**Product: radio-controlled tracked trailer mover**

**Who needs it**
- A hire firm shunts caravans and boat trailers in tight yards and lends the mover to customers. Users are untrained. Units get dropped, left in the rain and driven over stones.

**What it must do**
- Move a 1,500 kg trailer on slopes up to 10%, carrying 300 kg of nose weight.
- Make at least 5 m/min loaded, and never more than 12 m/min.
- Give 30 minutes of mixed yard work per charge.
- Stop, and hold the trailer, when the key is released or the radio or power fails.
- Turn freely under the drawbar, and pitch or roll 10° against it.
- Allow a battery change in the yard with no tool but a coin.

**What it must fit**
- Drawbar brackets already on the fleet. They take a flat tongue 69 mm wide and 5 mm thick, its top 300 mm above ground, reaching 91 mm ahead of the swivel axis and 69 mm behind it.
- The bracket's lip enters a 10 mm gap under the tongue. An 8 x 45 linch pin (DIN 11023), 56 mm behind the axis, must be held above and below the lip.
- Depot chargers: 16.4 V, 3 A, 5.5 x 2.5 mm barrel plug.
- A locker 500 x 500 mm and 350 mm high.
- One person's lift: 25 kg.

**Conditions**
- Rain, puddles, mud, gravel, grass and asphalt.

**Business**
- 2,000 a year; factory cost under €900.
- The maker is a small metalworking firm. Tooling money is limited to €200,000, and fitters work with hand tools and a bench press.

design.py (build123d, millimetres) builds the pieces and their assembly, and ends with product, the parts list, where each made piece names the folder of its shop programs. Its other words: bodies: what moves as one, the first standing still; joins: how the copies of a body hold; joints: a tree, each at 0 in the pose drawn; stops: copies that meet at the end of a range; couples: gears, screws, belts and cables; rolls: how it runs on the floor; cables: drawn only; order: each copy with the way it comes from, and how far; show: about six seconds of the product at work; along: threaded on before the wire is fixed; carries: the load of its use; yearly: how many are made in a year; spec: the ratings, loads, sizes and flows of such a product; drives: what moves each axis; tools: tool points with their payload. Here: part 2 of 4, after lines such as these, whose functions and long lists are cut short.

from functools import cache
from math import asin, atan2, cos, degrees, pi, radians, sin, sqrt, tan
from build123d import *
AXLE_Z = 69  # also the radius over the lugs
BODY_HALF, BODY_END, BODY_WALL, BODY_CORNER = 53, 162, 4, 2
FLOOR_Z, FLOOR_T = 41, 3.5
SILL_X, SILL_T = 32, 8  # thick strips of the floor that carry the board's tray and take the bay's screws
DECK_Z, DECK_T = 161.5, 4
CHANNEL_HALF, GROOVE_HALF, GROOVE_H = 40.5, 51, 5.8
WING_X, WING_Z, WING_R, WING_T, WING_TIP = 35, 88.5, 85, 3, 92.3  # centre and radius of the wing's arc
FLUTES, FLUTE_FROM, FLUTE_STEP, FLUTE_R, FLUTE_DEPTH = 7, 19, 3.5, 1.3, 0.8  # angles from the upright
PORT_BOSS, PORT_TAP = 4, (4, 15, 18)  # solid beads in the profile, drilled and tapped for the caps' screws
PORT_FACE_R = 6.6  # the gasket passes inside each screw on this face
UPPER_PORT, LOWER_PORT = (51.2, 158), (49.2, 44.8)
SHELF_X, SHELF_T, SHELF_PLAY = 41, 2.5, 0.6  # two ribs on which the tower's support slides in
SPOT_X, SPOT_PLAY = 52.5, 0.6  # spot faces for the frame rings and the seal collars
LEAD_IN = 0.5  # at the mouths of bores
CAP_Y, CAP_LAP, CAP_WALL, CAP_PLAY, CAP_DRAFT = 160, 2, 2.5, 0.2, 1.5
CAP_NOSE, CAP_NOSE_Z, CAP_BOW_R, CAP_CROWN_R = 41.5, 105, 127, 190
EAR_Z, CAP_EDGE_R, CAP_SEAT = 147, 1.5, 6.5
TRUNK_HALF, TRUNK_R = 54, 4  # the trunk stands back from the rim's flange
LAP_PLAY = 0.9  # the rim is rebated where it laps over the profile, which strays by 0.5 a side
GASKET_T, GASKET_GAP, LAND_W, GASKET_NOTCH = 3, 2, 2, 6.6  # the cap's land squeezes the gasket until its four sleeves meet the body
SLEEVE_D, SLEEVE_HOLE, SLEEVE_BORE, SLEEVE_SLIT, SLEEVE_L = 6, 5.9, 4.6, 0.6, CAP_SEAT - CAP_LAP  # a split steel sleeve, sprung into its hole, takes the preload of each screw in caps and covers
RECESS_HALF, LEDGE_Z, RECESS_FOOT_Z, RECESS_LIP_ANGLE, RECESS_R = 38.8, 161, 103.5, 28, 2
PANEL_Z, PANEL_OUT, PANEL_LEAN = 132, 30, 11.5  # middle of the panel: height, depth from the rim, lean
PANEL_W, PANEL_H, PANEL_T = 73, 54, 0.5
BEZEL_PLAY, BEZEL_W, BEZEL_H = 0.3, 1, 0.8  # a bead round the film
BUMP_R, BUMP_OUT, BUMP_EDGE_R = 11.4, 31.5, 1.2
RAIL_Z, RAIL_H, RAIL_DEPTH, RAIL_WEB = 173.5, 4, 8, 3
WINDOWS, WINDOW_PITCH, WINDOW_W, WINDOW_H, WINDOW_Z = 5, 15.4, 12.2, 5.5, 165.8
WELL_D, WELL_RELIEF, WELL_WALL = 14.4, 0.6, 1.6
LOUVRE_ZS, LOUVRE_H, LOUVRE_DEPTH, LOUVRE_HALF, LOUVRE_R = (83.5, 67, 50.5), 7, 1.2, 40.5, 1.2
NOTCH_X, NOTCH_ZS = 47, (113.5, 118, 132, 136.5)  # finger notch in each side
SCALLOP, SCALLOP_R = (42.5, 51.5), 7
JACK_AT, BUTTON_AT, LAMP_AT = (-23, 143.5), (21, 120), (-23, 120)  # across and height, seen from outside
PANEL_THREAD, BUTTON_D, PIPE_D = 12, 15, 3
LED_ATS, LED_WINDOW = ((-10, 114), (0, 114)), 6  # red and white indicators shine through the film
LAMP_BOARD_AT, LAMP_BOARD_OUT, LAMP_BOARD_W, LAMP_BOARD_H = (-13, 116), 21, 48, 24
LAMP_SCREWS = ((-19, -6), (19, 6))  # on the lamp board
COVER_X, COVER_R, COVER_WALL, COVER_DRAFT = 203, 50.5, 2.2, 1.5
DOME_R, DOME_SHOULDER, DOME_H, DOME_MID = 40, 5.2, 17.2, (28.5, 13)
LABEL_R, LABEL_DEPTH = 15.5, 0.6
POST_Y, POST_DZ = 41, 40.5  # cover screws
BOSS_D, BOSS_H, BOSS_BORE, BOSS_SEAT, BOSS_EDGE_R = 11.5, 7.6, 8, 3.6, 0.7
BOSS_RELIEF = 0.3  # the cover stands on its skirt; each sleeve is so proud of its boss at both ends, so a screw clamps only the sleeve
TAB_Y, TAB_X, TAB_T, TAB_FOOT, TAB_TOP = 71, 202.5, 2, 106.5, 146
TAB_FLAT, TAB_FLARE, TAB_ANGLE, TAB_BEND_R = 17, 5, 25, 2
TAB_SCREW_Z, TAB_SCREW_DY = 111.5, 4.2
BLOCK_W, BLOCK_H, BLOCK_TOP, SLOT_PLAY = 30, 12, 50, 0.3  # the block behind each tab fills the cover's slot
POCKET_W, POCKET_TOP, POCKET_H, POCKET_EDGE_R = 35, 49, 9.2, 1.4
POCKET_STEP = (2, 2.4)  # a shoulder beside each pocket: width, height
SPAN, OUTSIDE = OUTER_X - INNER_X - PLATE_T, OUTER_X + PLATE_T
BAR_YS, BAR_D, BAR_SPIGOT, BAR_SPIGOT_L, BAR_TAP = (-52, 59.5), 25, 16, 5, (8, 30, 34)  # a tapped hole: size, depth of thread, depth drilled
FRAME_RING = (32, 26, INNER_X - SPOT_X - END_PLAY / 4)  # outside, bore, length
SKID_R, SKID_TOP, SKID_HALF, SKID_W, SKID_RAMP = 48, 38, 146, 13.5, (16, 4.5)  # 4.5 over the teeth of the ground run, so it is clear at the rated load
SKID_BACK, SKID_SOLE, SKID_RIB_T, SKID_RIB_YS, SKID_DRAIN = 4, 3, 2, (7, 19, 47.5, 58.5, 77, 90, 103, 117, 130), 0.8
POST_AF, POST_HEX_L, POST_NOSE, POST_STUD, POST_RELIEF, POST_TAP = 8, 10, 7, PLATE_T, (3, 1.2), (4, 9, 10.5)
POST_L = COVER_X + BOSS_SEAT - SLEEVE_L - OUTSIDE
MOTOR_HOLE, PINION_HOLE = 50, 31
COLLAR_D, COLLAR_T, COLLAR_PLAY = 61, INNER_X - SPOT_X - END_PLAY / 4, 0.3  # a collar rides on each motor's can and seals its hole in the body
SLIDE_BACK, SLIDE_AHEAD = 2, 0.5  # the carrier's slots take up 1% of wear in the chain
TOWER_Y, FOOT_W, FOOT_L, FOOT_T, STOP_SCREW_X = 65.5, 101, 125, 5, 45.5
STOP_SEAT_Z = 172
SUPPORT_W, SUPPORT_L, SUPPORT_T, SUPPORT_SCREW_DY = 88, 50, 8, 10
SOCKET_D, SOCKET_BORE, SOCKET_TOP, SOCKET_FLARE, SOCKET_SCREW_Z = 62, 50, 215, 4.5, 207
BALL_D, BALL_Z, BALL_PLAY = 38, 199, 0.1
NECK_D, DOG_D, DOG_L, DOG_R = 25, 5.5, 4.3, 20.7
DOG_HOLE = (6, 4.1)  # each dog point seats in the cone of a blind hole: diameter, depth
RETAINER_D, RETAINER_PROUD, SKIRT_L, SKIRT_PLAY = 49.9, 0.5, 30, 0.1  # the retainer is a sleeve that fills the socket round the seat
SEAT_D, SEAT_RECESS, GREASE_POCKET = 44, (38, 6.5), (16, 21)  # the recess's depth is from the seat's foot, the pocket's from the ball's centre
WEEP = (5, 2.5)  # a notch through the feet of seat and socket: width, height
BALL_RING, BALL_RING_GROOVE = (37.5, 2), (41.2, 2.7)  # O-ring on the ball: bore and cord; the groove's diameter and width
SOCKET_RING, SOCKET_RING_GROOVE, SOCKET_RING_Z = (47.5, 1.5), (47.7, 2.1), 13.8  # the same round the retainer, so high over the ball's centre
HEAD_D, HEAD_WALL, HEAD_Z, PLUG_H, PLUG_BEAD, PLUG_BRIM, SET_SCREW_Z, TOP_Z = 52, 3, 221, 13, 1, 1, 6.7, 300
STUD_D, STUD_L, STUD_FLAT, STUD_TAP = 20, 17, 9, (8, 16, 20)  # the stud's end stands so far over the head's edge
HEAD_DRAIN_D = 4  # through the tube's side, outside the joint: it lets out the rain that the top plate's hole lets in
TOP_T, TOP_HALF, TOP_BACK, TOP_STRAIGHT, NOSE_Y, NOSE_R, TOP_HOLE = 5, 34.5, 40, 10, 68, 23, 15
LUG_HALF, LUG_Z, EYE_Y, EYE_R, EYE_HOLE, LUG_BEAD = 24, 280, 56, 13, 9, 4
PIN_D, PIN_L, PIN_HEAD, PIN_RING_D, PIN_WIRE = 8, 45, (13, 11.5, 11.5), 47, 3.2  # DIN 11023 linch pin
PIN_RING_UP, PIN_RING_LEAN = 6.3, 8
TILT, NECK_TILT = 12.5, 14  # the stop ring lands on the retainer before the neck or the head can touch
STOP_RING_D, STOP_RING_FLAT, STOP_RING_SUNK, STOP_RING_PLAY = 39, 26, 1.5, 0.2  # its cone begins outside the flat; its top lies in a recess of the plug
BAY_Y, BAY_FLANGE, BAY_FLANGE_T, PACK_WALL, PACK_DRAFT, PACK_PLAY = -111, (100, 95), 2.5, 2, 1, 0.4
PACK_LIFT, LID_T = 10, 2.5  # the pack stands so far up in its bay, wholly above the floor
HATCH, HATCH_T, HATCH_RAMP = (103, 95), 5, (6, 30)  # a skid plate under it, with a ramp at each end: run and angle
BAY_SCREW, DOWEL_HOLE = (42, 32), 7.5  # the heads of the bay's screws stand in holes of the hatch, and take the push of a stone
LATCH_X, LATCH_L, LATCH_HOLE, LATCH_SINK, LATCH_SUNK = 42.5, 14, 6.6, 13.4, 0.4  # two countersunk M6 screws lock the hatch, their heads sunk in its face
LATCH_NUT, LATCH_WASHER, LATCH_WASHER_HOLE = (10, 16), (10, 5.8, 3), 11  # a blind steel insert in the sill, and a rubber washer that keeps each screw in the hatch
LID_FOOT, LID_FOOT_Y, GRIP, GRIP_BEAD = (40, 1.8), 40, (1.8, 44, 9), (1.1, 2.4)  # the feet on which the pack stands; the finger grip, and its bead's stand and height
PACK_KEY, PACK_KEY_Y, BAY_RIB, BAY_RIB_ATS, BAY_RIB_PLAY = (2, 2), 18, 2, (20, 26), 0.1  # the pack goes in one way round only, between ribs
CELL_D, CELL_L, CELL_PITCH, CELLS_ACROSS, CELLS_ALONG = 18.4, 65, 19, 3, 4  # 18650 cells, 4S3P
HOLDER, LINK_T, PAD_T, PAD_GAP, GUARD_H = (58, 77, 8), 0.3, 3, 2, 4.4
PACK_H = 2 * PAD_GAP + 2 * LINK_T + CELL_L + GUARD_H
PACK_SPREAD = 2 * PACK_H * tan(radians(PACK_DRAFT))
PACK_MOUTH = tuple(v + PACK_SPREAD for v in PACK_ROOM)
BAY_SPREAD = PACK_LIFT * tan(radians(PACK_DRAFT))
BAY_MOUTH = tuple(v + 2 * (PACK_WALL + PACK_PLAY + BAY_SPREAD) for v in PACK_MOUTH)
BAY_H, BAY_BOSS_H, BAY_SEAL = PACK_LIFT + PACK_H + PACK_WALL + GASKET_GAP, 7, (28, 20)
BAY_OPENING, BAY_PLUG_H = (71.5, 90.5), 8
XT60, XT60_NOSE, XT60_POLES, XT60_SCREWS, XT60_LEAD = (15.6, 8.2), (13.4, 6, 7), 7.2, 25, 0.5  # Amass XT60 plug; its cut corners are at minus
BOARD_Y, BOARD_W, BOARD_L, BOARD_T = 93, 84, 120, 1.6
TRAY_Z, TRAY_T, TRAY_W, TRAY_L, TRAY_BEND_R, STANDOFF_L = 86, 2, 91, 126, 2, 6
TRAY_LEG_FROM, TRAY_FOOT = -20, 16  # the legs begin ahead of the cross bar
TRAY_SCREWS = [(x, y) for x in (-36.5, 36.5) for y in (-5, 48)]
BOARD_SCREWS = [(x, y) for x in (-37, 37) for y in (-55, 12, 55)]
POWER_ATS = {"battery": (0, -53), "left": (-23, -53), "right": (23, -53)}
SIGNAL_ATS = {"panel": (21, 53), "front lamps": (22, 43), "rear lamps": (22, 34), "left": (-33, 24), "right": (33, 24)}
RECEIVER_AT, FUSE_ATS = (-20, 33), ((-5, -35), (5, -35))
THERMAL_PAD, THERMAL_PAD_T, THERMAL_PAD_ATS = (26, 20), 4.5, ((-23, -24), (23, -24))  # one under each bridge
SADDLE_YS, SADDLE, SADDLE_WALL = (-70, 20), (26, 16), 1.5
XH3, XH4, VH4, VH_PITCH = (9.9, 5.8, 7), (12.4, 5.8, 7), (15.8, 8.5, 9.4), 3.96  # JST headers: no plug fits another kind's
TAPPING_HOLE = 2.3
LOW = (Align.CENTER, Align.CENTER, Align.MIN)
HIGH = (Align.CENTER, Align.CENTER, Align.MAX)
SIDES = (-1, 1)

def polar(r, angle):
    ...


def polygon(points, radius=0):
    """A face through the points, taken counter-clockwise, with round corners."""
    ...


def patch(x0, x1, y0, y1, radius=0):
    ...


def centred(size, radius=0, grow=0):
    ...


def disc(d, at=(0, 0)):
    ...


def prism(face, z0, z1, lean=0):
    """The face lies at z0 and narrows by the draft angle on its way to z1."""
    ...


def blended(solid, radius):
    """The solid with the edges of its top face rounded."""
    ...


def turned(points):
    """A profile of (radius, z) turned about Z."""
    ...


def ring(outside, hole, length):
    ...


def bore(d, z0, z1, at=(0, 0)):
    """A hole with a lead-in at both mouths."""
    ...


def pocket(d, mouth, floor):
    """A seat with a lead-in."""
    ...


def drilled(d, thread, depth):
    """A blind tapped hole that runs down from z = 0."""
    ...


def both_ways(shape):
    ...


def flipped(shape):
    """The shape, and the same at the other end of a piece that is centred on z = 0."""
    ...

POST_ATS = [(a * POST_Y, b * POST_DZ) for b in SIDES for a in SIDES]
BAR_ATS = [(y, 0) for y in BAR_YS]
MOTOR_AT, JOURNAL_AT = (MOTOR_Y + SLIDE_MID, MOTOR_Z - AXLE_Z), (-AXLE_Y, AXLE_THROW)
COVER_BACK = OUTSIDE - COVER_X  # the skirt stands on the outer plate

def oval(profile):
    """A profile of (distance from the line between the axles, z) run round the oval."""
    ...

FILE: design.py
def dome_profile(inset):
    lean = tan(radians(COVER_DRAFT))
    rim, flange, top = COVER_R - inset, -inset, DOME_H - inset
    shoulder, crown = (DOME_R - 0.6 - inset, DOME_SHOULDER - inset * 0.4), (LABEL_R + 1 - inset * 0.2, top)
    with BuildSketch() as profile:
        with BuildLine():
            Polyline(crown, (LABEL_R - inset * 0.2, top), (LABEL_R - inset * 0.2 - 0.5, top - LABEL_DEPTH), (0, top - LABEL_DEPTH), (0, COVER_BACK),
                     (rim + (flange - COVER_BACK) * lean, COVER_BACK), (rim, flange), (DOME_R - inset, flange), shoulder)
            ThreePointArc(shoulder, (DOME_MID[0] - inset * 0.46, DOME_MID[1] - inset * 0.89), crown)
        make_face()
        for corner, radius in (((rim, flange), 2.8 - inset), (shoulder, 3.5 - inset), ((DOME_R - inset, flange), 0.8 + inset)):
            fillet(profile.vertices().sort_by_distance(corner)[0], radius)
    return profile.face()


def cover_pockets(inset):
    return [prism(patch(way * TAB_Y - POCKET_W / 2 + inset, way * TAB_Y + POCKET_W / 2 - inset, 28, POCKET_TOP - inset, 2.8 - inset), -COVER_WALL - inset, POCKET_H - inset, COVER_DRAFT) for way in SIDES]


@cache
def cover_skin():
    with BuildPart() as skin:
        add(oval(dome_profile(0)))
        add([blended(box, POCKET_EDGE_R) for box in cover_pockets(0)])
        add([prism(patch(way * TAB_Y - POCKET_W / 2 - POCKET_STEP[0], way * TAB_Y + POCKET_W / 2 + POCKET_STEP[0], DOME_R - 1, POCKET_TOP - 0.3, 1.2), -COVER_WALL, POCKET_STEP[1], COVER_DRAFT) for way in SIDES])
        add([blended(prism(disc(BOSS_D, at), -1, BOSS_H, COVER_DRAFT), BOSS_EDGE_R) for at in POST_ATS])
        add([prism(disc(BOSS_BORE + 0.6, at), DOME_H, BOSS_SEAT - BOSS_RELIEF, COVER_DRAFT) for at in POST_ATS], mode=Mode.SUBTRACT)
    return skin.part


@cache
def cover_room():
    nose, half, face = OUTSIDE + POST_L + BOSS_RELIEF - COVER_X, BLOCK_W / 2 + SLOT_PLAY, TAB_X + TAB_T + SLOT_PLAY - COVER_X
    flare = (half, face + (half - TAB_FLAT / 2 - 0.6) * tan(radians(TAB_ANGLE)))
    slot = [(half + 0.3, COVER_BACK), flare, (TAB_FLAT / 2, face)]
    with BuildPart() as room:
        add(oval(dome_profile(COVER_WALL)))
        add(cover_pockets(COVER_WALL))
        add(prism(patch(-SKID_HALF - SKID_DRAIN, SKID_HALF + SKID_DRAIN, -COVER_R - 4, -SKID_TOP), COVER_BACK, -COVER_WALL, 1))  # no skirt over the ground run: the skid closes it, with a gap that drains it
        add([prism(disc(BOSS_D - 0.4, at), BOSS_H + 1, -COVER_WALL - 1, COVER_DRAFT) for at in POST_ATS], mode=Mode.SUBTRACT)
        add([prism(disc(POST_NOSE + 0.7, at), -COVER_WALL - 2, nose, COVER_DRAFT) for at in POST_ATS])
        add([prism(disc(SLEEVE_HOLE, at), nose, BOSS_SEAT - BOSS_RELIEF) for at in POST_ATS])
        for way in SIDES:  # the tabs come out through the rim
            extrude(Plane.XZ.offset(-COVER_R - 4) * Pos(way * TAB_Y, 0) * polygon(slot + [(-x, z) for x, z in slot[::-1]]), amount=COVER_R + 4 - POST_DZ, dir=(0, -1, 0))
    return room.part


def make_side_cover():
    with BuildPart() as cover:
        add(cover_skin())
        add(cover_room(), mode=Mode.SUBTRACT)
    return cover.part


def make_guide_tab():
    # X across, Y up from its screws, Z away from the track
    def strip(z):
        r, out = TAB_BEND_R + TAB_T - z, Vector(*polar(TAB_FLARE, TAB_ANGLE))
        mid, end = (Vector(TAB_FLAT / 2, TAB_BEND_R + TAB_T) + Vector(*polar(r, a - 90)) for a in (TAB_ANGLE / 2, TAB_ANGLE))
        return (TAB_FLAT / 2, z), mid, end, end + out

    with BuildPart() as tab:
        with BuildSketch(Plane.XZ.offset(TAB_SCREW_Z - TAB_TOP)):
            with BuildLine():
                faces = [strip(z) for z in (0, TAB_T)]
                for start, mid, end, tip in faces:
                    Line((0, start[1]), start)
                    ThreePointArc(start, mid, end)
                    Line(end, tip)
                Line(faces[0][3], faces[1][3])
                Line((0, 0), (0, TAB_T))
            make_face()
            mirror(about=Plane.YZ)
        extrude(amount=TAB_TOP - TAB_FOOT, dir=(0, -1, 0))
        with Locations(*[(way * TAB_SCREW_DY, 0) for way in SIDES]):
            Hole(2.25)
    return tab.part


BLOCK_L, BLOCK_MID = TAB_X - OUTSIDE, AXLE_Z + BLOCK_TOP - BLOCK_H / 2


def make_tab_block():
    with BuildPart() as block:
        Box(BLOCK_W, BLOCK_H, BLOCK_L, align=LOW)
        with Locations(*[(way * TAB_SCREW_DY, TAB_SCREW_Z - BLOCK_MID) for way in SIDES]):
            Hole(2.25)
    return block.part


# ================================================================ body
def on_wing(r, angle):
    return WING_X + r * sin(radians(angle)), WING_Z + r * cos(radians(angle))


PORTS = [(way * x, z) for x, z in (UPPER_PORT, LOWER_PORT) for way in SIDES]


@cache
def body_section():
    """The extrusion: a closed box with a channel on top for the tower's foot, two fluted wings, four beads for screws and two shelves."""
    inner, boss = BODY_HALF - BODY_WALL, UPPER_PORT[0] + PORT_BOSS
    with BuildSketch() as wing:
        with Locations((WING_X, WING_Z)):
            Circle(WING_R)
        add(patch(CHANNEL_HALF, WING_TIP, EAR_Z - 5, 200), mode=Mode.INTERSECT)
        with BuildSketch(mode=Mode.SUBTRACT):
            with Locations((WING_X, WING_Z)):
                Circle(WING_R - WING_T)
            add(patch(boss, WING_TIP + 1, 0, 200), mode=Mode.INTERSECT)
        add(patch(0, boss, 0, DECK_Z), mode=Mode.SUBTRACT)
        add(patch(0, GROOVE_HALF, DECK_Z, DECK_Z + GROOVE_H), mode=Mode.SUBTRACT)
        fillet([v for v in wing.vertices() if v.Y > DECK_Z + 1 or v.X > boss + 1], 0.6)
        with Locations(*[on_wing(WING_R + FLUTE_R - FLUTE_DEPTH, FLUTE_FROM + k * FLUTE_STEP) for k in range(FLUTES)]):
            Circle(FLUTE_R, mode=Mode.SUBTRACT)
    under, sill = DECK_Z - DECK_T, FLOOR_Z + SILL_T
    with BuildSketch() as half:
        add(polygon([(0, FLOOR_Z), (BODY_HALF, FLOOR_Z), (BODY_HALF, under - 6), (boss, under - 3), (boss, DECK_Z), (0, DECK_Z), (0, under), (inner - 2, under), (inner - 2, under - 3), (inner, under - 6),
                     (inner, sill), (SILL_X, sill), (SILL_X, FLOOR_Z + FLOOR_T), (0, FLOOR_Z + FLOOR_T)]))
        fillet(half.vertices().sort_by_distance((BODY_HALF, FLOOR_Z))[0], BODY_CORNER)
        fillet([half.vertices().sort_by_distance(p)[0] for p in ((inner, sill), (SILL_X, sill), (SILL_X, FLOOR_Z + FLOOR_T), (inner - 2, under))], 1)
        with BuildSketch():
            with Locations(UPPER_PORT, LOWER_PORT):
                Circle(PORT_FACE_R)
            add(patch(0, inner + 1, FLOOR_Z + 1, DECK_Z - 1), mode=Mode.INTERSECT)
        add(wing.sketch)
        shelf = under - SUPPORT_T - SHELF_PLAY
        add(patch(SHELF_X, inner + 2, shelf - SHELF_T, shelf, 0.8))
        mirror(about=Plane.YZ)
    return half.face()


BAY_SCREWS = [(a * BAY_SCREW[0], b * BAY_SCREW[1]) for a in SIDES for b in SIDES]
SIDE_HOLES = [*((at, BAR_D, FRAME_RING[0]) for at in BAR_ATS), (MOTOR_AT, MOTOR_HOLE, COLLAR_D + SLIDE_BACK + SLIDE_AHEAD)]

LATCH_ATS = [(way * LATCH_X, 0) for way in SIDES]
SILL_TAPS = ((BAY_SCREWS, 4, SILL_T), (LATCH_ATS, LATCH_NUT[0], LOWER_PORT[1] + PORT_FACE_R - FLOOR_Z))  # places, thread, and the metal that it runs through


def bay_opening():
    with BuildSketch() as opening:
        with Locations((0, BAY_Y)):
            RectangleRounded(*BAY_OPENING, 4.5)
        with Locations((BAY_OPENING[0] / 2 - 2, BAY_Y + PACK_KEY_Y)):  # for the bay's keyway
            RectangleRounded(2 * PACK_KEY[0] + 5, 12, 3.2)
    return opening.face()


def make_body():
    with BuildPart() as body:
        extrude(Plane.XZ * body_section(), amount=BODY_END, both=True)
        add([Plane((x, end * BODY_END, z), z_dir=(0, end, 0)) * drilled(*PORT_TAP) for x, z in PORTS for end in SIDES], mode=Mode.SUBTRACT)
        for (y, z), d, spot in SIDE_HOLES:
            across = Plane.YZ.shift_origin((0, y, AXLE_Z + z))
            add([across * cut for cut in (bore(d, -SPOT_X, SPOT_X), *flipped(prism(disc(spot + SPOT_PLAY), SPOT_X, BODY_HALF)))], mode=Mode.SUBTRACT)
        add(prism(bay_opening(), FLOOR_Z, FLOOR_Z + SILL_T + 0.5), mode=Mode.SUBTRACT)
        for places, d, depth in SILL_TAPS:
            with Locations(*[(x, BAY_Y + y, FLOOR_Z) for x, y in places]):
                Cylinder(d / 2, depth, align=LOW, mode=Mode.SUBTRACT)
        with Locations(*[(x, BOARD_Y + y, FLOOR_Z) for x, y in TRAY_SCREWS]):
            Cylinder(2.25, SILL_T, align=LOW, mode=Mode.SUBTRACT)
        with Locations(*[(0, TOWER_Y + way * SUPPORT_SCREW_DY, DECK_Z) for way in SIDES]):
            Cylinder(4.25, DECK_T, align=HIGH, mode=Mode.SUBTRACT)
        with Locations(*[(way * STOP_SCREW_X, TOWER_Y, STOP_SEAT_Z) for way in SIDES]):
            Cylinder(4, 3, align=LOW, mode=Mode.SUBTRACT)  # spot face
            Cylinder(2, STOP_SEAT_Z - DECK_Z - 1, align=HIGH, mode=Mode.SUBTRACT)  # M4
    return body.part


# ================================================================ end cap: X across as seen from outside, Y is the height, Z outward from its rim
CAP_GROW = CAP_WALL + CAP_PLAY
CAP_TALL = CAP_NOSE + 2
CAP_LAND = CAP_LAP + GASKET_GAP


def panel_out(height):
    """How far the panel's seat stands out from the rim at that height."""
    return PANEL_OUT - (height - PANEL_Z) * tan(radians(PANEL_LEAN))


def on_panel(x, height):
    """A place on the panel's seat, Z square to it."""
    return Pos(x, height, panel_out(height)) * Rot(-PANEL_LEAN, 0, 0)


def nose_out(height, inset=0):
    return CAP_NOSE - CAP_BOW_R + sqrt((CAP_BOW_R - inset) ** 2 - (height - CAP_NOSE_Z) ** 2)


def crowned(face, angle):
    """A face of (height, out) swept across the cap along its crown."""
    axis = Axis((0, 0, CAP_NOSE - CAP_CROWN_R), (0, 1, 0))
    return Solid.revolve((Plane.YZ * face).rotate(axis, -angle), 2 * angle, axis)


def cap_front(inset):
    """All that lies behind the cap's doubly curved front."""
    low, high = FLOOR_Z - 10, RAIL_Z + 10
    with BuildSketch() as bow:
        with BuildLine():
            ThreePointArc(*[(h, nose_out(h, inset)) for h in (low, CAP_NOSE_Z, high)])
            Polyline((high, nose_out(high, inset)), (high, -20), (low, -20), (low, nose_out(low, inset)))
        make_face()
    return crowned(bow.face(), 45)


def cap_ears(inset):
    grow = CAP_GROW - inset
    with BuildPart() as ear:
        add(prism(disc(2 * (WING_R + grow), (WING_X, WING_Z)), 0, CAP_TALL, CAP_DRAFT))
        add(prism(patch(-10, WING_TIP + grow, EAR_Z + inset, 200), 0, CAP_TALL, CAP_DRAFT), mode=Mode.INTERSECT)
        split(bisect_by=Plane.YZ)
    return both_ways(ear.part)


def cap_rim(inset):
    grow = CAP_GROW - inset
    return patch(-BODY_HALF - grow, BODY_HALF + grow, FLOOR_Z - grow, LEDGE_Z, BODY_CORNER + grow)


def cap_outline(inset):
    """Rim and ears, which lap over the body's section."""
    with BuildPart() as outline:
        add([prism(cap_rim(inset), 0, CAP_TALL, CAP_DRAFT), *cap_ears(inset)])
    return outline.part


def cap_trunk(inset):
    """The trunk's outline, with a finger notch in each side and a scallop for each lower screw."""
    side = [(SCALLOP[0], FLOOR_Z - CAP_GROW), SCALLOP, (TRUNK_HALF, SCALLOP[1]), *zip((TRUNK_HALF, NOTCH_X, NOTCH_X, TRUNK_HALF), NOTCH_ZS), (TRUNK_HALF, LEDGE_Z + CAP_WALL)]
    with BuildSketch() as trunk:
        add(polygon(side + [(-x, h) for x, h in side[::-1]]))
        corners = trunk.vertices()
        scallops = [corners.sort_by_distance((way * SCALLOP[0], SCALLOP[1]))[0] for way in SIDES]
        fillet([v for v in corners if v not in scallops], TRUNK_R)
        fillet([trunk.vertices().sort_by_distance(v.center())[0] for v in scallops], SCALLOP_R)
        if inset:
            offset(amount=-inset)
    return trunk.face()


def ledge(grow, out):
    """The height of the ledge over the panel, which falls outward."""
    return LEDGE_Z - grow - out * tan(radians(CAP_DRAFT))


def cap_recess(grow):
    """The channel over the ledge and the leaning panel's recess."""
    back, foot, lip = CAP_LAND if grow else -1, RECESS_FOOT_Z - grow * 0.4, 14
    seat = lambda h: (h, panel_out(h) - grow / cos(radians(PANEL_LEAN)))
    brink = seat(ledge(grow, seat(LEDGE_Z - grow)[1]))
    side = polygon([(200, back), (ledge(grow, back), back), (ledge(grow, brink[1]), brink[1]), seat(foot), (foot - lip / tan(radians(RECESS_LIP_ANGLE)), seat(foot)[1] + lip), (200, seat(foot)[1] + lip)])
    with BuildPart() as recess:
        extrude(Plane.YZ * side, amount=BODY_HALF, both=True)
        half = RECESS_HALF + min(grow, WELL_WALL) + 1
        add(prism(patch(-half, half, 0, 210), CAP_TALL + 12, -2, 1), mode=Mode.INTERSECT)
        if not grow:  # the lip runs round into the sides
            fillet(recess.faces().sort_by(Axis.Y)[0].edges().group_by(SortBy.LENGTH)[0], RECESS_R)
    return recess.part


def cap_bump(inset):
    """An upright cylinder that stands out of the panel's upper half."""
    with BuildPart() as bump:
        with Locations(Plane.XZ.shift_origin((0, 0, BUMP_OUT - BUMP_R))):
            Cylinder(BUMP_R - inset, 2 * LEDGE_Z)
        extrude(Plane.YZ * polygon([(ledge(inset, 0), 0), (ledge(inset, CAP_TALL), CAP_TALL), (RECESS_FOOT_Z, CAP_TALL), (RECESS_FOOT_Z, 0)]), amount=BODY_HALF, both=True, mode=Mode.INTERSECT)
        if not inset:
            fillet(bump.faces().sort_by(Axis.Y)[-1].edges(), BUMP_EDGE_R)
    return bump.part


def cap_wells(grow):
    """For the upper screws; grown by the wall, they are part of the land."""
    return both_ways(prism(disc(WELL_D + 0.6 + 2 * grow, UPPER_PORT), CAP_TALL, CAP_LAND if grow else CAP_SEAT, 1))


def cap_louvre(h):
    """A step in the front that deepens downward, with round ends."""
    step = polygon([(h, nose_out(h) - LOUVRE_DEPTH), (h + LOUVRE_H, nose_out(h + LOUVRE_H) - 0.2), (h + LOUVRE_H + 0.5, nose_out(h + LOUVRE_H) + 2), (h - 0.8, nose_out(h) + 2)])
    with BuildPart() as louvre:
        add(crowned(step, degrees(asin(LOUVRE_HALF / (CAP_CROWN_R - CAP_NOSE + nose_out(h))))))
        fillet([edge for edge in louvre.edges() if edge.length < LOUVRE_H / 2], LOUVRE_R)
    return louvre.part


def cap_bezel():
    """The bead's walls stand along Z, so that it leaves the mould."""
    size = (PANEL_W, PANEL_H * cos(radians(PANEL_LEAN)))
    with BuildPart() as bezel:
        add(Pos(0, PANEL_Z) * prism(centred(size, 1 + BEZEL_W, BEZEL_PLAY + BEZEL_W) - centred(size, 1, BEZEL_PLAY), 0, CAP_TALL))
        with Locations(on_panel(0, PANEL_Z)):
            Box(2 * PANEL_W, 2 * PANEL_H, 2 * BEZEL_H, mode=Mode.INTERSECT)
    return bezel.part


def cap_rail():
    with BuildPart() as rail:
        add(prism(patch(-RECESS_HALF - 1, RECESS_HALF + 1, LEDGE_Z - 1, RAIL_Z - 1), CAP_LAND, CAP_LAND + RAIL_WEB))
        add(prism(patch(-RECESS_HALF - 1, RECESS_HALF + 1, RAIL_Z - RAIL_H, RAIL_Z), CAP_LAND, CAP_LAND + RAIL_DEPTH, 4))
        with Locations((0, WINDOW_Z, CAP_LAND)):
            with GridLocations(WINDOW_PITCH, 0, WINDOWS, 1):
                Box(WINDOW_W, WINDOW_H, RAIL_WEB, align=LOW, mode=Mode.SUBTRACT)
    return rail.part


@cache
def cap_skin():
    with BuildPart() as relief:  # a shallow field round each well
        with BuildSketch():
            with Locations(UPPER_PORT):
                Circle(WELL_D / 2 + 2)
                Rectangle(WELL_D / 2 + 2, WELL_D / 2 + 2, align=(Align.MAX, Align.MIN))
                Rectangle(WELL_D / 2 + 2, WELL_D / 2 + 1.2, align=(Align.MIN, Align.MAX))
        extrude(amount=CAP_TALL)
        add(cap_front(WELL_RELIEF), mode=Mode.SUBTRACT)
    with BuildPart() as skin:
        add([prism(cap_trunk(0), 0, CAP_TALL, CAP_DRAFT), *cap_ears(0)])
        add(cap_front(0), mode=Mode.INTERSECT)
        fillet(skin.faces().sort_by(Axis.Z)[-1].edges(), CAP_EDGE_R)
        add(prism(cap_rim(0), 0, CAP_SEAT, CAP_DRAFT))
        add(cap_recess(0), mode=Mode.SUBTRACT)
        add([*cap_wells(0), *both_ways(relief.part), *map(cap_louvre, LOUVRE_ZS)], mode=Mode.SUBTRACT)
        add([cap_bump(0), cap_rail(), cap_bezel()])
    return skin.part


LAMP_BOSSES = [(LAMP_BOARD_AT[0] + x, LAMP_BOARD_AT[1] + y) for x, y in LAMP_SCREWS]
PANEL_HOLES = [(JACK_AT, PANEL_THREAD + 1), (BUTTON_AT, PANEL_THREAD + 1), (LAMP_AT, PIPE_D + 0.8), *((at, LED_WINDOW) for at in LED_ATS)]


def cap_land():
    """A frame that meets the gasket all round, and shuts the trunk off from the open ears."""
    half = BODY_HALF + CAP_PLAY
    with BuildPart() as land:
        add(prism(patch(-half - 0.5, half + 0.5, FLOOR_Z - 1, LEDGE_Z + 0.3), CAP_TALL, CAP_LAND, 0.5))
        opening = patch(LAND_W - half, half - LAND_W, FLOOR_Z - CAP_PLAY + LAND_W, ledge(CAP_WALL, CAP_LAND)) & cap_trunk(CAP_WALL)
        add(prism(opening.face(), CAP_LAND, CAP_TALL, CAP_DRAFT), mode=Mode.SUBTRACT)
    return land.part


@cache
def cap_room():
    with BuildPart() as room:
        add(cap_outline(CAP_WALL))
        add(cap_front(CAP_WALL), mode=Mode.INTERSECT)
        add([cap_recess(CAP_WALL), *cap_wells(WELL_WALL)], mode=Mode.SUBTRACT)
        add(cap_outline(CAP_GROW - LAP_PLAY) & prism(centred((4 * WING_TIP, 4 * DECK_Z)), 0, CAP_LAP + LAP_PLAY))
        add(cap_land(), mode=Mode.SUBTRACT)
        add(cap_bump(CAP_WALL))
        add(prism(patch(-RECESS_HALF - 0.5, RECESS_HALF + 0.5, EAR_Z, RAIL_Z + 10), 0, CAP_LAND))  # the deck's channel stays open
        add(both_ways(prism(patch(BODY_HALF + LAP_PLAY, WING_TIP + LAP_PLAY, EAR_Z - 3, EAR_Z + CAP_WALL + 1.5), 0, CAP_LAP + LAP_PLAY)))  # the wings run in under the ears
        for x, h in LAMP_BOSSES:
            add(prism(disc(6.6, (x, h)), panel_out(h), LAMP_BOARD_OUT, 1), mode=Mode.SUBTRACT)
            add(prism(disc(TAPPING_HOLE, (x, h)), LAMP_BOARD_OUT, panel_out(h) - 2.2, 0.5))
        add([prism(disc(SLEEVE_HOLE, at), 0, CAP_SEAT) for at in PORTS])
        for (x, h), d in PANEL_HOLES:
            with BuildPart(mode=Mode.ADD):
                add(prism(disc(d, (x, h)), panel_out(h) - 7, CAP_TALL))
                add(on_panel(x, h) * Box(20, 20, 4, align=HIGH, mode=Mode.PRIVATE), mode=Mode.INTERSECT)
    return room.part


def make_end_cap():
    # One moulding serves both ends: the blank film covers the holes that aren't used
    with BuildPart() as cap:
        add(cap_skin())
        add(cap_room(), mode=Mode.SUBTRACT)
    return cap.part


def make_cap_gasket():
    # Closed-cell foam, stuck to the body's end; it passes inside the four screws
    hole = GASKET_NOTCH
    with BuildPart() as gasket:
        with BuildSketch():
            add(patch(0, BODY_HALF, FLOOR_Z, DECK_Z))
            with BuildSketch(mode=Mode.SUBTRACT):
                add(patch(0, BODY_HALF - BODY_WALL, FLOOR_Z + BODY_WALL, DECK_Z - DECK_T))
                with Locations(UPPER_PORT, LOWER_PORT):
                    Circle(PORT_FACE_R + 0.2, mode=Mode.SUBTRACT)
            for (x, z), way in ((UPPER_PORT, 1), (LOWER_PORT, -1)):
                add(patch(x - hole / 2, x + 2 * hole, z - way * hole / 2, z + 2 * way * hole, hole / 2), mode=Mode.SUBTRACT)
            mirror(about=Plane.YZ)
        extrude(amount=GASKET_T)
    return gasket.part


def on_film(at):
    return at[0], (at[1] - PANEL_Z) / cos(radians(PANEL_LEAN))


def film_outline():
    tip = PANEL_Z - (BUMP_OUT - PANEL_OUT) / tan(radians(PANEL_LEAN))
    with BuildSketch() as film:
        RectangleRounded(PANEL_W, PANEL_H, 1)
        with Locations(on_film((0, tip + BUMP_R / tan(radians(PANEL_LEAN))))):
            Ellipse(BUMP_R + 0.3, BUMP_R / sin(radians(PANEL_LEAN)) + 0.3, mode=Mode.SUBTRACT)
    return film.face()


FILM_HOLES = [(on_film(JACK_AT), PANEL_THREAD + 0.4), (on_film(BUTTON_AT), PANEL_THREAD + 0.4), (on_film(LAMP_AT), PIPE_D + 0.2)]


def make_blank_panel():
    with BuildPart() as panel:
        extrude(film_outline(), amount=PANEL_T)
    return panel.part


def make_control_panel():
    with BuildPart() as panel:
        extrude(film_outline(), amount=PANEL_T)
        for at, d in FILM_HOLES:
            with Locations(at):
                Hole(d / 2)
    return panel.part


def make_charge_socket():
    r = PANEL_THREAD / 2
    with BuildPart() as socket:
        add(turned([(0, -14), (4.5, -14), (4.5, -9), (r, -9), (r, 0), (8, 0), (8, 1.5), (7.5, 2), (2.9, 2), (2.9, -7), (1.2, -7), (1.2, 0), (0, 0)]))
        with Locations((-2.5, 0, -14), (2.5, 0, -14)):
            Box(0.6, 2.5, 4, align=HIGH)
    return socket.part


def make_socket_cap():
    with BuildPart() as cap:
        add(turned([(1.4, -1.5), (2.9, -1.5), (2.9, 2), (6.5, 2), (6.5, 4), (5.5, 4.8), (0, 4.8), (0, 1), (1.4, 1)]))
        add(prism(patch(-2.5, 2.5, 5, 10, 1), 3, 4.5))  # pull tab
        with BuildSketch(Plane.YZ):  # tether
            with BuildLine():
                FilletPolyline((-5.5, 3.8), (-12, 3.8), (-12, 0.7), (-8.05, 0.7), radius=1.4)
            trace(line_width=1.2)
        extrude(amount=2, both=True)
    return cap.part


BUTTON_TRAVEL = 0.8


def make_button():
    r = PANEL_THREAD / 2
    with BuildPart() as button:
        add(turned([(0, -13), (5, -13), (5, -9), (r, -9), (r, 0), (BUTTON_D / 2, 0), (BUTTON_D / 2, 0.3), (4.3, 1.2), (4.3, -3), (0, -3)]))
        with Locations((-2.5, 0, -13), (2.5, 0, -13)):
            Box(0.6, 2.5, 4, align=HIGH)
    return button.part


def make_button_key():
    return turned([(0, BUTTON_TRAVEL - 3), (4.25, BUTTON_TRAVEL - 3), (4.25, 1.3), (3.4, 1.7), (0, 1.7)])


def make_light_pipe():
    return turned([(0, -8), (PIPE_D / 2, -8), (PIPE_D / 2, 0), (2.1, 0), (2.1, 0.3), (0, 0.3)])


def board(size, holes, d):
    with BuildPart() as pcb:
        with BuildSketch():
            RectangleRounded(*size, 2)
        extrude(amount=BOARD_T)
        with Locations(*holes):
            Hole(d / 2)
    return pcb.part


def make_lamp_board():
    return board((LAMP_BOARD_W, LAMP_BOARD_H), LAMP_SCREWS, 3.2)


# ================================================================ tower, each piece about the tower's axis
STOP_ATS = [(way * STOP_SCREW_X, 0) for way in SIDES]
SUPPORT_ATS = [(0, way * SUPPORT_SCREW_DY) for way in SIDES]
FOOT_TOP = DECK_Z + FOOT_T
SOCKET_H, SEAT_H, RETAINER_H = SOCKET_TOP - FOOT_TOP, BALL_Z - FOOT_TOP, SOCKET_TOP + RETAINER_PROUD - BALL_Z
CUP_R = (BALL_D + BALL_PLAY) / 2
TUBE_L = TOP_Z - TOP_T - HEAD_Z - PLUG_H
HEAD_DRAIN_Z = PLUG_H + HEAD_DRAIN_D / 4  # in the tube; its lower edge is level with the chamfer on the plug's top
DOG_PLACES = [Rot(0, 0, 90 * k) * Plane.YZ.location for k in range(4)]  # Z outward


def make_tower_foot():
    with BuildPart() as foot:
        extrude(centred((FOOT_W, FOOT_L), 2), amount=FOOT_T)
        for places, d in ((STOP_ATS, 4.5), (SUPPORT_ATS, 8.5)):
            with Locations(*places):
                Hole(d / 2)
    return foot.part


def make_tower_support():
    with BuildPart() as support:
        extrude(centred((SUPPORT_W, SUPPORT_L), 6), amount=SUPPORT_T)
        with Locations(*SUPPORT_ATS):
            Hole(4)  # M8
    return support.part


def make_tower_socket():
    r, inside = SOCKET_D / 2, SOCKET_BORE / 2
    # Its weld to the foot stops short of the weep notch
    with BuildPart() as socket:  # the flare of the weld at its foot is turned on
        add(turned([(inside, 0), (r + SOCKET_FLARE, 0), (r + SOCKET_FLARE, 0.8), (r, 0.8 + SOCKET_FLARE), (r, SOCKET_H - 0.6), (r - 0.6, SOCKET_H), (inside + 0.5, SOCKET_H), (inside, SOCKET_H - 0.5)]))
        with Locations(*[plane.shift_origin((0, 0, SOCKET_SCREW_Z - FOOT_TOP)) for plane in (Plane.XZ, Plane.YZ)]):
            Cylinder(4, SOCKET_D, mode=Mode.SUBTRACT)  # M8
        Box(SOCKET_D, *WEEP, align=(Align.MIN, Align.CENTER, Align.MIN), mode=Mode.SUBTRACT)
    return socket.part


def ball(r):
    return Solid.make_sphere(r)


def make_ball_seat():
    # z = 0 is the ball's centre; its blind pocket and the cup are packed with water-resistant EP grease, NLGI 2
    r, recess, depth = SEAT_D / 2, SEAT_RECESS[0] / 2, SEAT_RECESS[1] - SEAT_H
    with BuildPart() as seat:
        add(turned([(recess, -SEAT_H), (r, -SEAT_H), (r, -LEAD_IN), (r - LEAD_IN, 0), (0, 0), (0, depth), (recess, depth)]))
        Cylinder(GREASE_POCKET[0] / 2, GREASE_POCKET[1], align=HIGH, mode=Mode.SUBTRACT)
        add(Pos(0, 0, BALL_PLAY / 2) * ball(CUP_R), mode=Mode.SUBTRACT)
        with Locations((0, 0, -SEAT_H)):
            Box(SOCKET_D, *WEEP, align=LOW, mode=Mode.SUBTRACT)
    return seat.part


def tilt_cone(z):
    """The radius that the neck sweeps, so far above the ball's centre."""
    return NECK_D / 2 / cos(radians(NECK_TILT)) + z * tan(radians(NECK_TILT))


def landing(r):
    """The stop ring's underside at that radius, over the ball's centre: at full tilt it lies flat on the retainer."""
    return (RETAINER_H + r * sin(radians(TILT))) / cos(radians(TILT)) + 0.01


def make_ball_retainer():
    # Reared at the rated pull, the stop presses on its top with 12 kN and the ball pulls in its mouth with 9.4: both close inside this one piece,
    # and its length hands the 244 N m to the socket's bore as two forces of 5.8 kN, so the screws only keep it in. Its conical mouth clears the neck
    r, skirt, (groove, width) = RETAINER_D / 2, (SEAT_D + SKIRT_PLAY) / 2, BALL_RING_GROOVE
    (hole, depth), (root, wide) = DOG_HOLE, SOCKET_RING_GROOVE
    with BuildPart() as retainer:
        add(turned([(groove / 2, 0), (skirt, 0), (skirt, LEAD_IN - SKIRT_L), (skirt + LEAD_IN, -SKIRT_L), (r - LEAD_IN, -SKIRT_L), (r, LEAD_IN - SKIRT_L), (r, RETAINER_H - 0.6), (r - 0.6, RETAINER_H),
                    (tilt_cone(RETAINER_H), RETAINER_H), (tilt_cone(width), width), (groove / 2, width)]))
        add(ball(CUP_R + BALL_PLAY), mode=Mode.SUBTRACT)
        add(Pos(0, 0, SOCKET_RING_Z - wide / 2) * ring(SOCKET_BORE, root, wide), mode=Mode.SUBTRACT)
        dimple = turned([(0, r), (hole / 2, r), (hole / 2, r - depth), (0, r - depth - 0.3 * hole)])
        add([Pos(0, 0, SOCKET_SCREW_Z - BALL_Z) * place * dimple for place in DOG_PLACES], mode=Mode.SUBTRACT)
    return retainer.part


STUD_SHOULDER, STOP_RING_TOP = landing(STOP_RING_FLAT / 2), HEAD_Z - BALL_Z + STOP_RING_SUNK
STUD_TOP, BALL_FLAT = HEAD_Z - BALL_Z + STUD_L, 17.5


def make_ball_stud():
    r = (STUD_D - 0.1) / 2
    with BuildPart() as stud:
        add(ball(BALL_D / 2))
        split(bisect_by=Plane.XY.offset(-BALL_FLAT))
        add(turned([(0, 0), (NECK_D / 2, 0), (NECK_D / 2, STUD_SHOULDER), (r, STUD_SHOULDER), (r, STUD_TOP - 0.8), (r - 0.8, STUD_TOP), (0, STUD_TOP)]))
        add(prism(patch(-STUD_D, -STUD_FLAT, -r, r), STUD_SHOULDER + 1, STUD_TOP), mode=Mode.SUBTRACT)  # flat for the set screw
        add(Pos(0, 0, STUD_TOP) * drilled(*STUD_TAP), mode=Mode.SUBTRACT)
    return stud.part


def make_stop_ring():
    # z = 0 is the ball's centre; it is clamped between the stud's shoulder and the plug, and its hardened, greased cone swivels on the retainer at 920 MPa at most
    r = STOP_RING_D / 2
    with BuildPart() as stop:
        add(turned([(0, STUD_SHOULDER), (STOP_RING_FLAT / 2, STUD_SHOULDER), (r, landing(r)), (r, STOP_RING_TOP), (0, STOP_RING_TOP)]))
        add(pocket(STUD_D + STOP_RING_PLAY, STUD_SHOULDER, STOP_RING_TOP), mode=Mode.SUBTRACT)
    return stop.part


def make_head_plug():
    # Its underside rises toward the brim, which stays 0.9 over the socket's painted rim at full tilt
    r, spigot, seat, recess = HEAD_D / 2, HEAD_D / 2 - HEAD_WALL - 0.2, STUD_D / 2, STOP_RING_D / 2 + STOP_RING_PLAY
    with BuildPart() as plug:  # the bead of its weld is turned on
        add(turned([(seat + LEAD_IN, STOP_RING_SUNK), (recess, STOP_RING_SUNK), (recess, 0), (recess + 1, 0), (r - 0.5, PLUG_BRIM), (r, PLUG_BRIM + 0.6), (r, PLUG_H - 2.2), (r + PLUG_BEAD, PLUG_H - 1.2), (r + PLUG_BEAD, PLUG_H),
                    (spigot, PLUG_H), (spigot, 2 * PLUG_H - 1), (spigot - 1, 2 * PLUG_H), (4.25, 2 * PLUG_H), (4.25, STUD_L + 1), (seat, STUD_L + 1), (seat, STOP_RING_SUNK + LEAD_IN)]))
        with Locations(Plane.YZ.shift_origin((0, 0, SET_SCREW_Z))):
            Cylinder(4, HEAD_D, align=HIGH, mode=Mode.SUBTRACT)  # M8
    return plug.part


def make_head_tube():
    with BuildPart() as tube:
        add(ring(HEAD_D, HEAD_D - 2 * HEAD_WALL, TUBE_L))
        with Locations(Plane.YZ.shift_origin((0, 0, HEAD_DRAIN_Z))):
            Cylinder(HEAD_DRAIN_D / 2, HEAD_D, align=LOW, mode=Mode.SUBTRACT)
    return tube.part


def eye():
    """The tongue that takes the linch pin."""
    with BuildSketch() as tongue:
        with Locations((0, -EYE_Y)):
            Circle(EYE_R)
            Rectangle(2 * EYE_R, EYE_Y - TOP_BACK + 1, align=(Align.CENTER, Align.MIN))
    return tongue.face()


def round_corners(sketch, half):
    corners = [v for v in sketch.vertices() if abs(v.Y + TOP_BACK) < 0.01]
    return [v for v in corners if abs(v.X) < half - 1], [v for v in corners if abs(v.X) > half - 1]


def make_top_plate():
    # The flanks are arcs that run from the straight sides into the nose
    ahead, narrower = NOSE_Y - TOP_STRAIGHT, TOP_HALF - NOSE_R
    flank = NOSE_R + (ahead ** 2 + narrower ** 2) / (2 * narrower)
    x, y = polar(NOSE_R, degrees(asin(ahead / (flank - NOSE_R))))
    with BuildPart() as plate:
        with BuildSketch() as outline:
            with BuildLine():
                Polyline((-TOP_HALF, TOP_STRAIGHT), (-TOP_HALF, -TOP_BACK), (TOP_HALF, -TOP_BACK), (TOP_HALF, TOP_STRAIGHT))
                for way in SIDES:
                    TangentArc((way * TOP_HALF, TOP_STRAIGHT), (way * x, NOSE_Y + y), tangent=(0, 1))
                ThreePointArc((x, NOSE_Y + y), (0, NOSE_Y + NOSE_R), (-x, NOSE_Y + y))
            make_face()
            add(eye())
            fillet(round_corners(outline, TOP_HALF)[0], 6)
            fillet(round_corners(outline, TOP_HALF)[1], 1.5)
            Circle(TOP_HOLE / 2, mode=Mode.SUBTRACT)
            add(disc(EYE_HOLE, (0, -EYE_Y)), mode=Mode.SUBTRACT)
        extrude(amount=TOP_T)
    return plate.part


def make_pin_lug():
    toe = -sqrt((HEAD_D / 2) ** 2 - LUG_HALF ** 2)  # where its sides meet the tube
    with BuildPart() as lug:
        with BuildSketch() as outline:
            add(patch(-LUG_HALF, LUG_HALF, -TOP_BACK, toe))
            with Locations(*[(way * LUG_HALF, toe - LUG_BEAD / 4) for way in SIDES]):
                Circle(LUG_BEAD / 2)  # the ends of its weld are cut with it
            Circle(HEAD_D / 2 + 0.05, mode=Mode.SUBTRACT)
            add(eye())
            fillet(round_corners(outline, LUG_HALF)[0], 6)
            fillet(round_corners(outline, LUG_HALF)[1], 1.5)
            add(disc(EYE_HOLE, (0, -EYE_Y)), mode=Mode.SUBTRACT)
        extrude(amount=TOP_T)
    return lug.part


def make_linch_pin():
    with BuildPart() as pin:
        extrude(centred(PIN_HEAD[:2], 2.5), amount=PIN_HEAD[2])
        Cylinder(PIN_D / 2, PIN_L, align=HIGH)
        chamfer(pin.edges().group_by(Axis.Z)[0] + pin.edges().group_by(Axis.Z)[-1], 0.7)
        with Locations(Plane.YZ.shift_origin((0, 0, PIN_RING_UP))):
            Cylinder(PIN_WIRE / 2 + 0.9, PIN_HEAD[0], mode=Mode.SUBTRACT)
    return pin.part


def make_pin_ring():
    # It hangs from the origin
    with BuildPart() as hoop:
        with Locations(Plane.XZ.shift_origin((0, 0, 0.5 - PIN_RING_D / 2))):
            Torus(PIN_RING_D / 2, PIN_WIRE / 2)
    return hoop.part


def make_socket_screw():
    # ISO 7435 M8 x 10: slotted, with a dog point
    with BuildPart() as screw:
        add(turned([(0, 0), (3.6, 0), (4, -0.4), (4, DOG_L - 9.5), (DOG_D / 2, DOG_L - 10), (DOG_D / 2, -10), (0, -10)]))
        Box(1.2, 8, 2, align=HIGH, mode=Mode.SUBTRACT)
    return screw.part


# ================================================================ battery; z = 0 is the underside of the body's floor for bay and hatch, and the lid's top for the pack
def xt60(size, grow=0):
    """The keyed outline of an XT60 plug: two corners are cut off."""
    x, y = size[0] / 2 + grow, size[1] / 2 + grow
    return polygon([(-x, -y), (x - 2, -y), (x, 2 - y), (x, y - 2), (x - 2, y), (-x, y)])


BAY_BOSSES = [(way * XT60_SCREWS / 2, 0) for way in SIDES]

BAY_TOP, HATCH_Z = BAY_H + PACK_WALL + BAY_BOSS_H, -BAY_FLANGE_T - HATCH_T


def pack_key(grow, z0, z1):
    """The rib on one side of the pack, grown for its keyway in the bay."""
    x, half = PACK_MOUTH[0] / 2 + PACK_WALL, PACK_KEY[1] / 2 + PACK_SPREAD / 2 + grow
    return prism(patch(x - 4, x + PACK_KEY[0] + grow, PACK_KEY_Y - half, PACK_KEY_Y + half, 1.5 + grow / 2), z0, z1, PACK_DRAFT)


def bay_skin():
    with BuildPart() as skin:
        add(prism(centred(BAY_FLANGE, 4), -BAY_FLANGE_T, 0))
        add(prism(centred(BAY_MOUTH, 5.4, PACK_WALL), 0, BAY_H + PACK_WALL, PACK_DRAFT))
        add(pack_key(PACK_PLAY + BAY_SPREAD + PACK_WALL, 0, BAY_H + PACK_WALL))
        add([prism(disc(6.6, at), BAY_H + PACK_WALL, BAY_TOP, PACK_DRAFT) for at in BAY_BOSSES])
        add([prism(disc(TAPPING_HOLE, at), BAY_TOP, BAY_H + 1.2, 0.5) for at in BAY_BOSSES], mode=Mode.SUBTRACT)
    return skin.part


def bay_room():
    with BuildPart() as room:
        add(prism(centred(BAY_MOUTH, 3.4, BAY_FLANGE_T * tan(radians(PACK_DRAFT))), -BAY_FLANGE_T, BAY_H, PACK_DRAFT))
        with BuildPart(mode=Mode.SUBTRACT):  # ribs that centre the pack under its plug
            with Locations(*[(way * BAY_RIB_ATS[0], 0) for way in SIDES]):
                Box(BAY_RIB, BAY_FLANGE[1], BAY_H, align=LOW)
            with Locations(*[(0, way * BAY_RIB_ATS[1]) for way in SIDES]):
                Box(BAY_FLANGE[0], BAY_RIB, BAY_H, align=LOW)
            add(prism(centred(PACK_MOUTH, 3.6, PACK_WALL + BAY_RIB_PLAY + BAY_SPREAD), 0, BAY_H, PACK_DRAFT), mode=Mode.SUBTRACT)
        add(pack_key(PACK_PLAY + BAY_SPREAD + 0.1, -BAY_FLANGE_T, BAY_H))
        add(prism(xt60(XT60, 0.3), BAY_H, BAY_H + PACK_WALL))
        add([prism(disc(d, at), -BAY_FLANGE_T, 0) for places, d in ((BAY_SCREWS, 4.4), (LATCH_ATS, LATCH_WASHER_HOLE)) for at in places])
    return room.part


def make_battery_bay():
    with BuildPart() as bay:
        add(bay_skin())
        add(bay_room(), mode=Mode.SUBTRACT)
    return bay.part


def make_bay_seal():
    # The pack squeezes it against the bay's roof: it keeps the contacts dry, and the pack tight on the hatch
    with BuildPart() as seal:
        extrude(centred(BAY_SEAL, 5) - centred(XT60, 1.5, 1), amount=GASKET_T)
    return seal.part


def case_skin():
    with BuildPart() as skin:
        add(prism(centred(PACK_MOUTH, 3.6, PACK_WALL), 0, PACK_H + PACK_WALL, PACK_DRAFT))
        add(pack_key(0, 0, PACK_H))
    return skin.part


def case_room():
    with BuildPart() as room:
        add(prism(centred(PACK_MOUTH, 1.6), 0, PACK_H, PACK_DRAFT))
        add(prism(xt60(XT60, 0.2), PACK_H, PACK_H + PACK_WALL))
    return room.part


def make_battery_case():
    with BuildPart() as case:
        add(case_skin())
        add(case_room(), mode=Mode.SUBTRACT)
    return case.part


def make_battery_lid():
    # Only its two feet, under the case's end walls, touch the hatch; 10 of air lie between the hatch and the lid under the cells
    edge, (stand, bead), tip = PACK_MOUTH[0] / 2 + PACK_WALL, GRIP_BEAD, -LID_T - GRIP[2]
    crown = -LID_T - (edge - GRIP[0] / 2) * tan(radians(0.55))  # draft for the mould's slides
    fin = [(GRIP[0] / 2, crown), (GRIP[0] / 2, tip + bead), (GRIP[0] / 2 + stand, tip + bead - 0.5), (GRIP[0] / 2 + stand, tip + 0.6), (GRIP[0] / 2, tip)]
    under = [(edge, 0), (edge, -LID_T), fin[0]]
    with BuildPart() as lid:
        add(prism(centred(PACK_MOUTH, 3.6, PACK_WALL), 0, crown))
        extrude(Plane.XZ * polygon(under + [(-x, z) for x, z in under[::-1]]), amount=BAY_FLANGE[1] / 2, both=True, mode=Mode.INTERSECT)
        add(prism(centred(PACK_MOUTH, 1.6, -0.1), 0, 6, PACK_DRAFT))  # the tongue centres case and cells
        add(prism(centred(HOLDER, 1, 0.3), 6, 0, PACK_DRAFT), mode=Mode.SUBTRACT)
        extrude(Plane.XZ * polygon(fin + [(-x, z) for x, z in fin[::-1]]), amount=GRIP[1] / 2, both=True)  # finger grip
        with Locations(*[(0, way * LID_FOOT_Y) for way in SIDES]):
            add(prism(centred(LID_FOOT, 0.6), -LID_T, -PACK_LIFT - BAY_FLANGE_T, PACK_DRAFT))
    return lid.part


def make_battery_hatch():
    # z = 0 faces the ground; it lies on the bay's flange all round, and a stone that lifts the tail with 900 N bends it by 0.1, at 60 MPa
    run, angle = HATCH_RAMP
    with BuildPart() as hatch:
        extrude(centred(HATCH, 4), amount=HATCH_T)
        for way in SIDES:
            ramp = polygon([(way * (HATCH[1] / 2 - run), 0), (way * HATCH[1] / 2, 0), (way * HATCH[1] / 2, run * tan(radians(angle)))])
            extrude(Plane.YZ * ramp, amount=HATCH[0] / 2, both=True, mode=Mode.SUBTRACT)
        with Locations(*BAY_SCREWS):
            Hole(DOWEL_HOLE / 2)
        with Locations(*[Pos(*at) * Rot(180, 0, 0) for at in LATCH_ATS]):
            CounterSinkHole(LATCH_HOLE / 2, LATCH_SINK / 2, counter_sink_angle=90)
    return hatch.part


CELL_XS = [(k - (CELLS_ACROSS - 1) / 2) * CELL_PITCH for k in range(CELLS_ACROSS)]
CELL_YS = [(k - (CELLS_ALONG - 1) / 2) * CELL_PITCH for k in range(CELLS_ALONG)]
CELL_Z = PAD_GAP + LINK_T
GUARD_Z = PACK_H - GUARD_H
LINK_W, STRIP_W, STRIP_TAB, PAD = 50, 12, (20, 5), (56, 60)
GUARD = (57.5, 73)
TAB_OUT = GUARD[1] / 2 - CELL_YS[-1]
TAP_ATS = [(CELL_PITCH / 2, k * CELL_PITCH) for k in (-1, 0, 1)]  # the balancing leads rise between the cells


def make_cell():
    return turned([(0, 0), (8.8, 0), (CELL_D / 2, 0.5), (CELL_D / 2, 63.3), (8.8, 63.8), (3.3, 63.8), (3.3, CELL_L), (0, CELL_L)])


def make_cell_holder():
    with BuildPart() as holder:
        extrude(centred(HOLDER, 2), amount=HOLDER[2])
        with GridLocations(CELL_PITCH, CELL_PITCH, CELLS_ACROSS, CELLS_ALONG):
            Hole(CELL_D / 2)
        with GridLocations(CELL_PITCH, CELL_PITCH, CELLS_ACROSS - 1, CELLS_ALONG - 1):
            Hole(3)
    return holder.part


def make_cell_link():
    with BuildPart() as link:
        with BuildSketch():
            RectangleRounded(LINK_W, CELL_PITCH + STRIP_W, 2)
            with GridLocations(CELL_PITCH, 0, CELLS_ACROSS - 1, 1):
                Circle(1.5, mode=Mode.SUBTRACT)
        extrude(amount=LINK_T)
    return link.part


def make_cell_strip():
    with BuildPart() as strip:
        with BuildSketch():
            RectangleRounded(LINK_W, STRIP_W, 2)
            with GridLocations(CELL_PITCH, 0, CELLS_ACROSS - 1, 1):
                Circle(1.5, mode=Mode.SUBTRACT)
        extrude(amount=LINK_T)
        with BuildSketch(Plane.YZ):  # its tab is soldered to the protection board's edge
            for inset, mode in ((0, Mode.ADD), (LINK_T, Mode.SUBTRACT)):
                add(patch(-10, TAB_OUT + LINK_T - inset, inset, 10, 2 * LINK_T - inset), mode=mode)
            add(patch(STRIP_W / 2, 20, 0, STRIP_TAB[1]), mode=Mode.INTERSECT)
        extrude(amount=STRIP_TAB[0] / 2, both=True)
    return strip.part


def make_cell_pad():
    with BuildPart() as pad:
        extrude(centred(PAD, 3), amount=PAD_T)
        with Locations(*TAP_ATS):
            Hole(3)
    return pad.part


SOCKET_NOSE_Z = BAY_H - PACK_LIFT + 0.2  # where the pack's socket meets the bay's plug


def make_protection_board():
    with BuildPart() as guard:
        extrude(centred(GUARD, 2), amount=BOARD_T)
        with Locations((0, -20, 0), (0, 20, 0)):
            Box(44, 20, GUARD_H, align=LOW)  # switches under their heat spreaders
        add(prism(xt60(XT60), 0, SOCKET_NOSE_Z - GUARD_Z))
        add(prism(xt60(XT60_NOSE), 0, SOCKET_NOSE_Z - GUARD_Z + XT60_NOSE[2]))
        chamfer(guard.faces().sort_by(Axis.Z)[-1].edges(), XT60_LEAD)
    return guard.part


def make_bay_plug():
    # z = 0 is the underside of its flange
    mouth = PACK_LIFT + SOCKET_NOSE_Z + 0.3 - BAY_TOP
    with BuildPart() as plug:
        add(prism(xt60(XT60), mouth, BAY_PLUG_H))
        add(prism(centred((XT60_SCREWS + 8, 12), 3), 0, 2.5))
        add(prism(xt60(XT60_NOSE, 0.15), mouth, mouth + XT60_NOSE[2]), mode=Mode.SUBTRACT)
        chamfer(plug.faces().sort_by(Axis.Z)[0].inner_wires()[0].edges(), XT60_LEAD)
        with Locations(*BAY_BOSSES):
            Hole(1.6)
    return plug.part


# ================================================================ control board
def make_control_board():
    with BuildPart() as pcb:
        add(board((BOARD_W, BOARD_L), BOARD_SCREWS, 3.2))
        with Locations(*[(x + way * XT60_POLES / 2, y) for x, y in POWER_ATS.values() for way in SIDES]):
            Hole(2.25)
        with Locations(SIGNAL_ATS["panel"]):
            with GridLocations(VH_PITCH, 0, 4, 1):
                Hole(0.85)
        with Locations(*FUSE_ATS):
            Hole(1.2)  # the fuse holders' pegs
    return pcb.part


TRAY_H = TRAY_Z + TRAY_T - FLOOR_Z - SILL_T
TRAY_FLAT = TRAY_W / 2 - TRAY_BEND_R - TRAY_T


def make_board_tray():
    # It stands on the sills, which take its heat, and is screwed from below: it slides out with the tracks left on
    with BuildPart() as tray:
        with BuildSketch(Plane.XZ):
            for inset, mode in ((0, Mode.ADD), (TRAY_T, Mode.SUBTRACT)):
                add(patch(inset - TRAY_W / 2, TRAY_W / 2 - inset, inset + TRAY_T - TRAY_H, TRAY_T - inset, TRAY_BEND_R + TRAY_T - inset), mode=mode)
            add(patch(TRAY_FOOT - TRAY_W / 2, TRAY_W / 2 - TRAY_FOOT, -TRAY_H, -TRAY_H / 2), mode=Mode.SUBTRACT)
        extrude(amount=TRAY_L / 2, both=True)
        add(both_ways(prism(patch(TRAY_FLAT, TRAY_W, -TRAY_L, TRAY_LEG_FROM), -TRAY_T, TRAY_T)), mode=Mode.SUBTRACT)
        add(prism(patch(-TRAY_W, TRAY_W, -TRAY_L, TRAY_LEG_FROM), -TRAY_H, 0), mode=Mode.SUBTRACT)
        with Locations(*BOARD_SCREWS):
            Cylinder(2.1, TRAY_T, align=LOW, mode=Mode.SUBTRACT)  # clinch standoffs M3
        with Locations(*[(x, y, TRAY_T - TRAY_H) for x, y in TRAY_SCREWS]):
            Cylinder(2.7, TRAY_T, align=LOW, mode=Mode.SUBTRACT)  # clinch nuts M4
    return tray.part


def make_thermal_pad():
    return prism(centred(THERMAL_PAD, 2), 0, THERMAL_PAD_T)


def make_cable_saddle():
    # It hangs from z = 0; the cables are pushed in through its slit
    half, high = SADDLE[0] / 2, SADDLE[1]
    with BuildPart() as saddle:
        Box(SADDLE[0], SADDLE[0], SADDLE_WALL, align=HIGH)
        with BuildSketch(Plane.XZ):
            add(patch(-half, half, -high, 0, 2 * SADDLE_WALL))
            add(patch(SADDLE_WALL - half, half - SADDLE_WALL, SADDLE_WALL - high, -SADDLE_WALL, SADDLE_WALL), mode=Mode.SUBTRACT)
            add(patch(-0.4, 0.4, -high, -high / 2), mode=Mode.SUBTRACT)
        extrude(amount=2.5, both=True)
    return saddle.part


def header(outline, room, height, floor):
    with BuildPart() as part:
        add(prism(outline, 0, height))
        add(prism(room, floor, height), mode=Mode.SUBTRACT)
    return part.part


POWER_HEADER_H, POWER_PLUG_H, SIGNAL_PLUG_H = 16, 8, 2.5
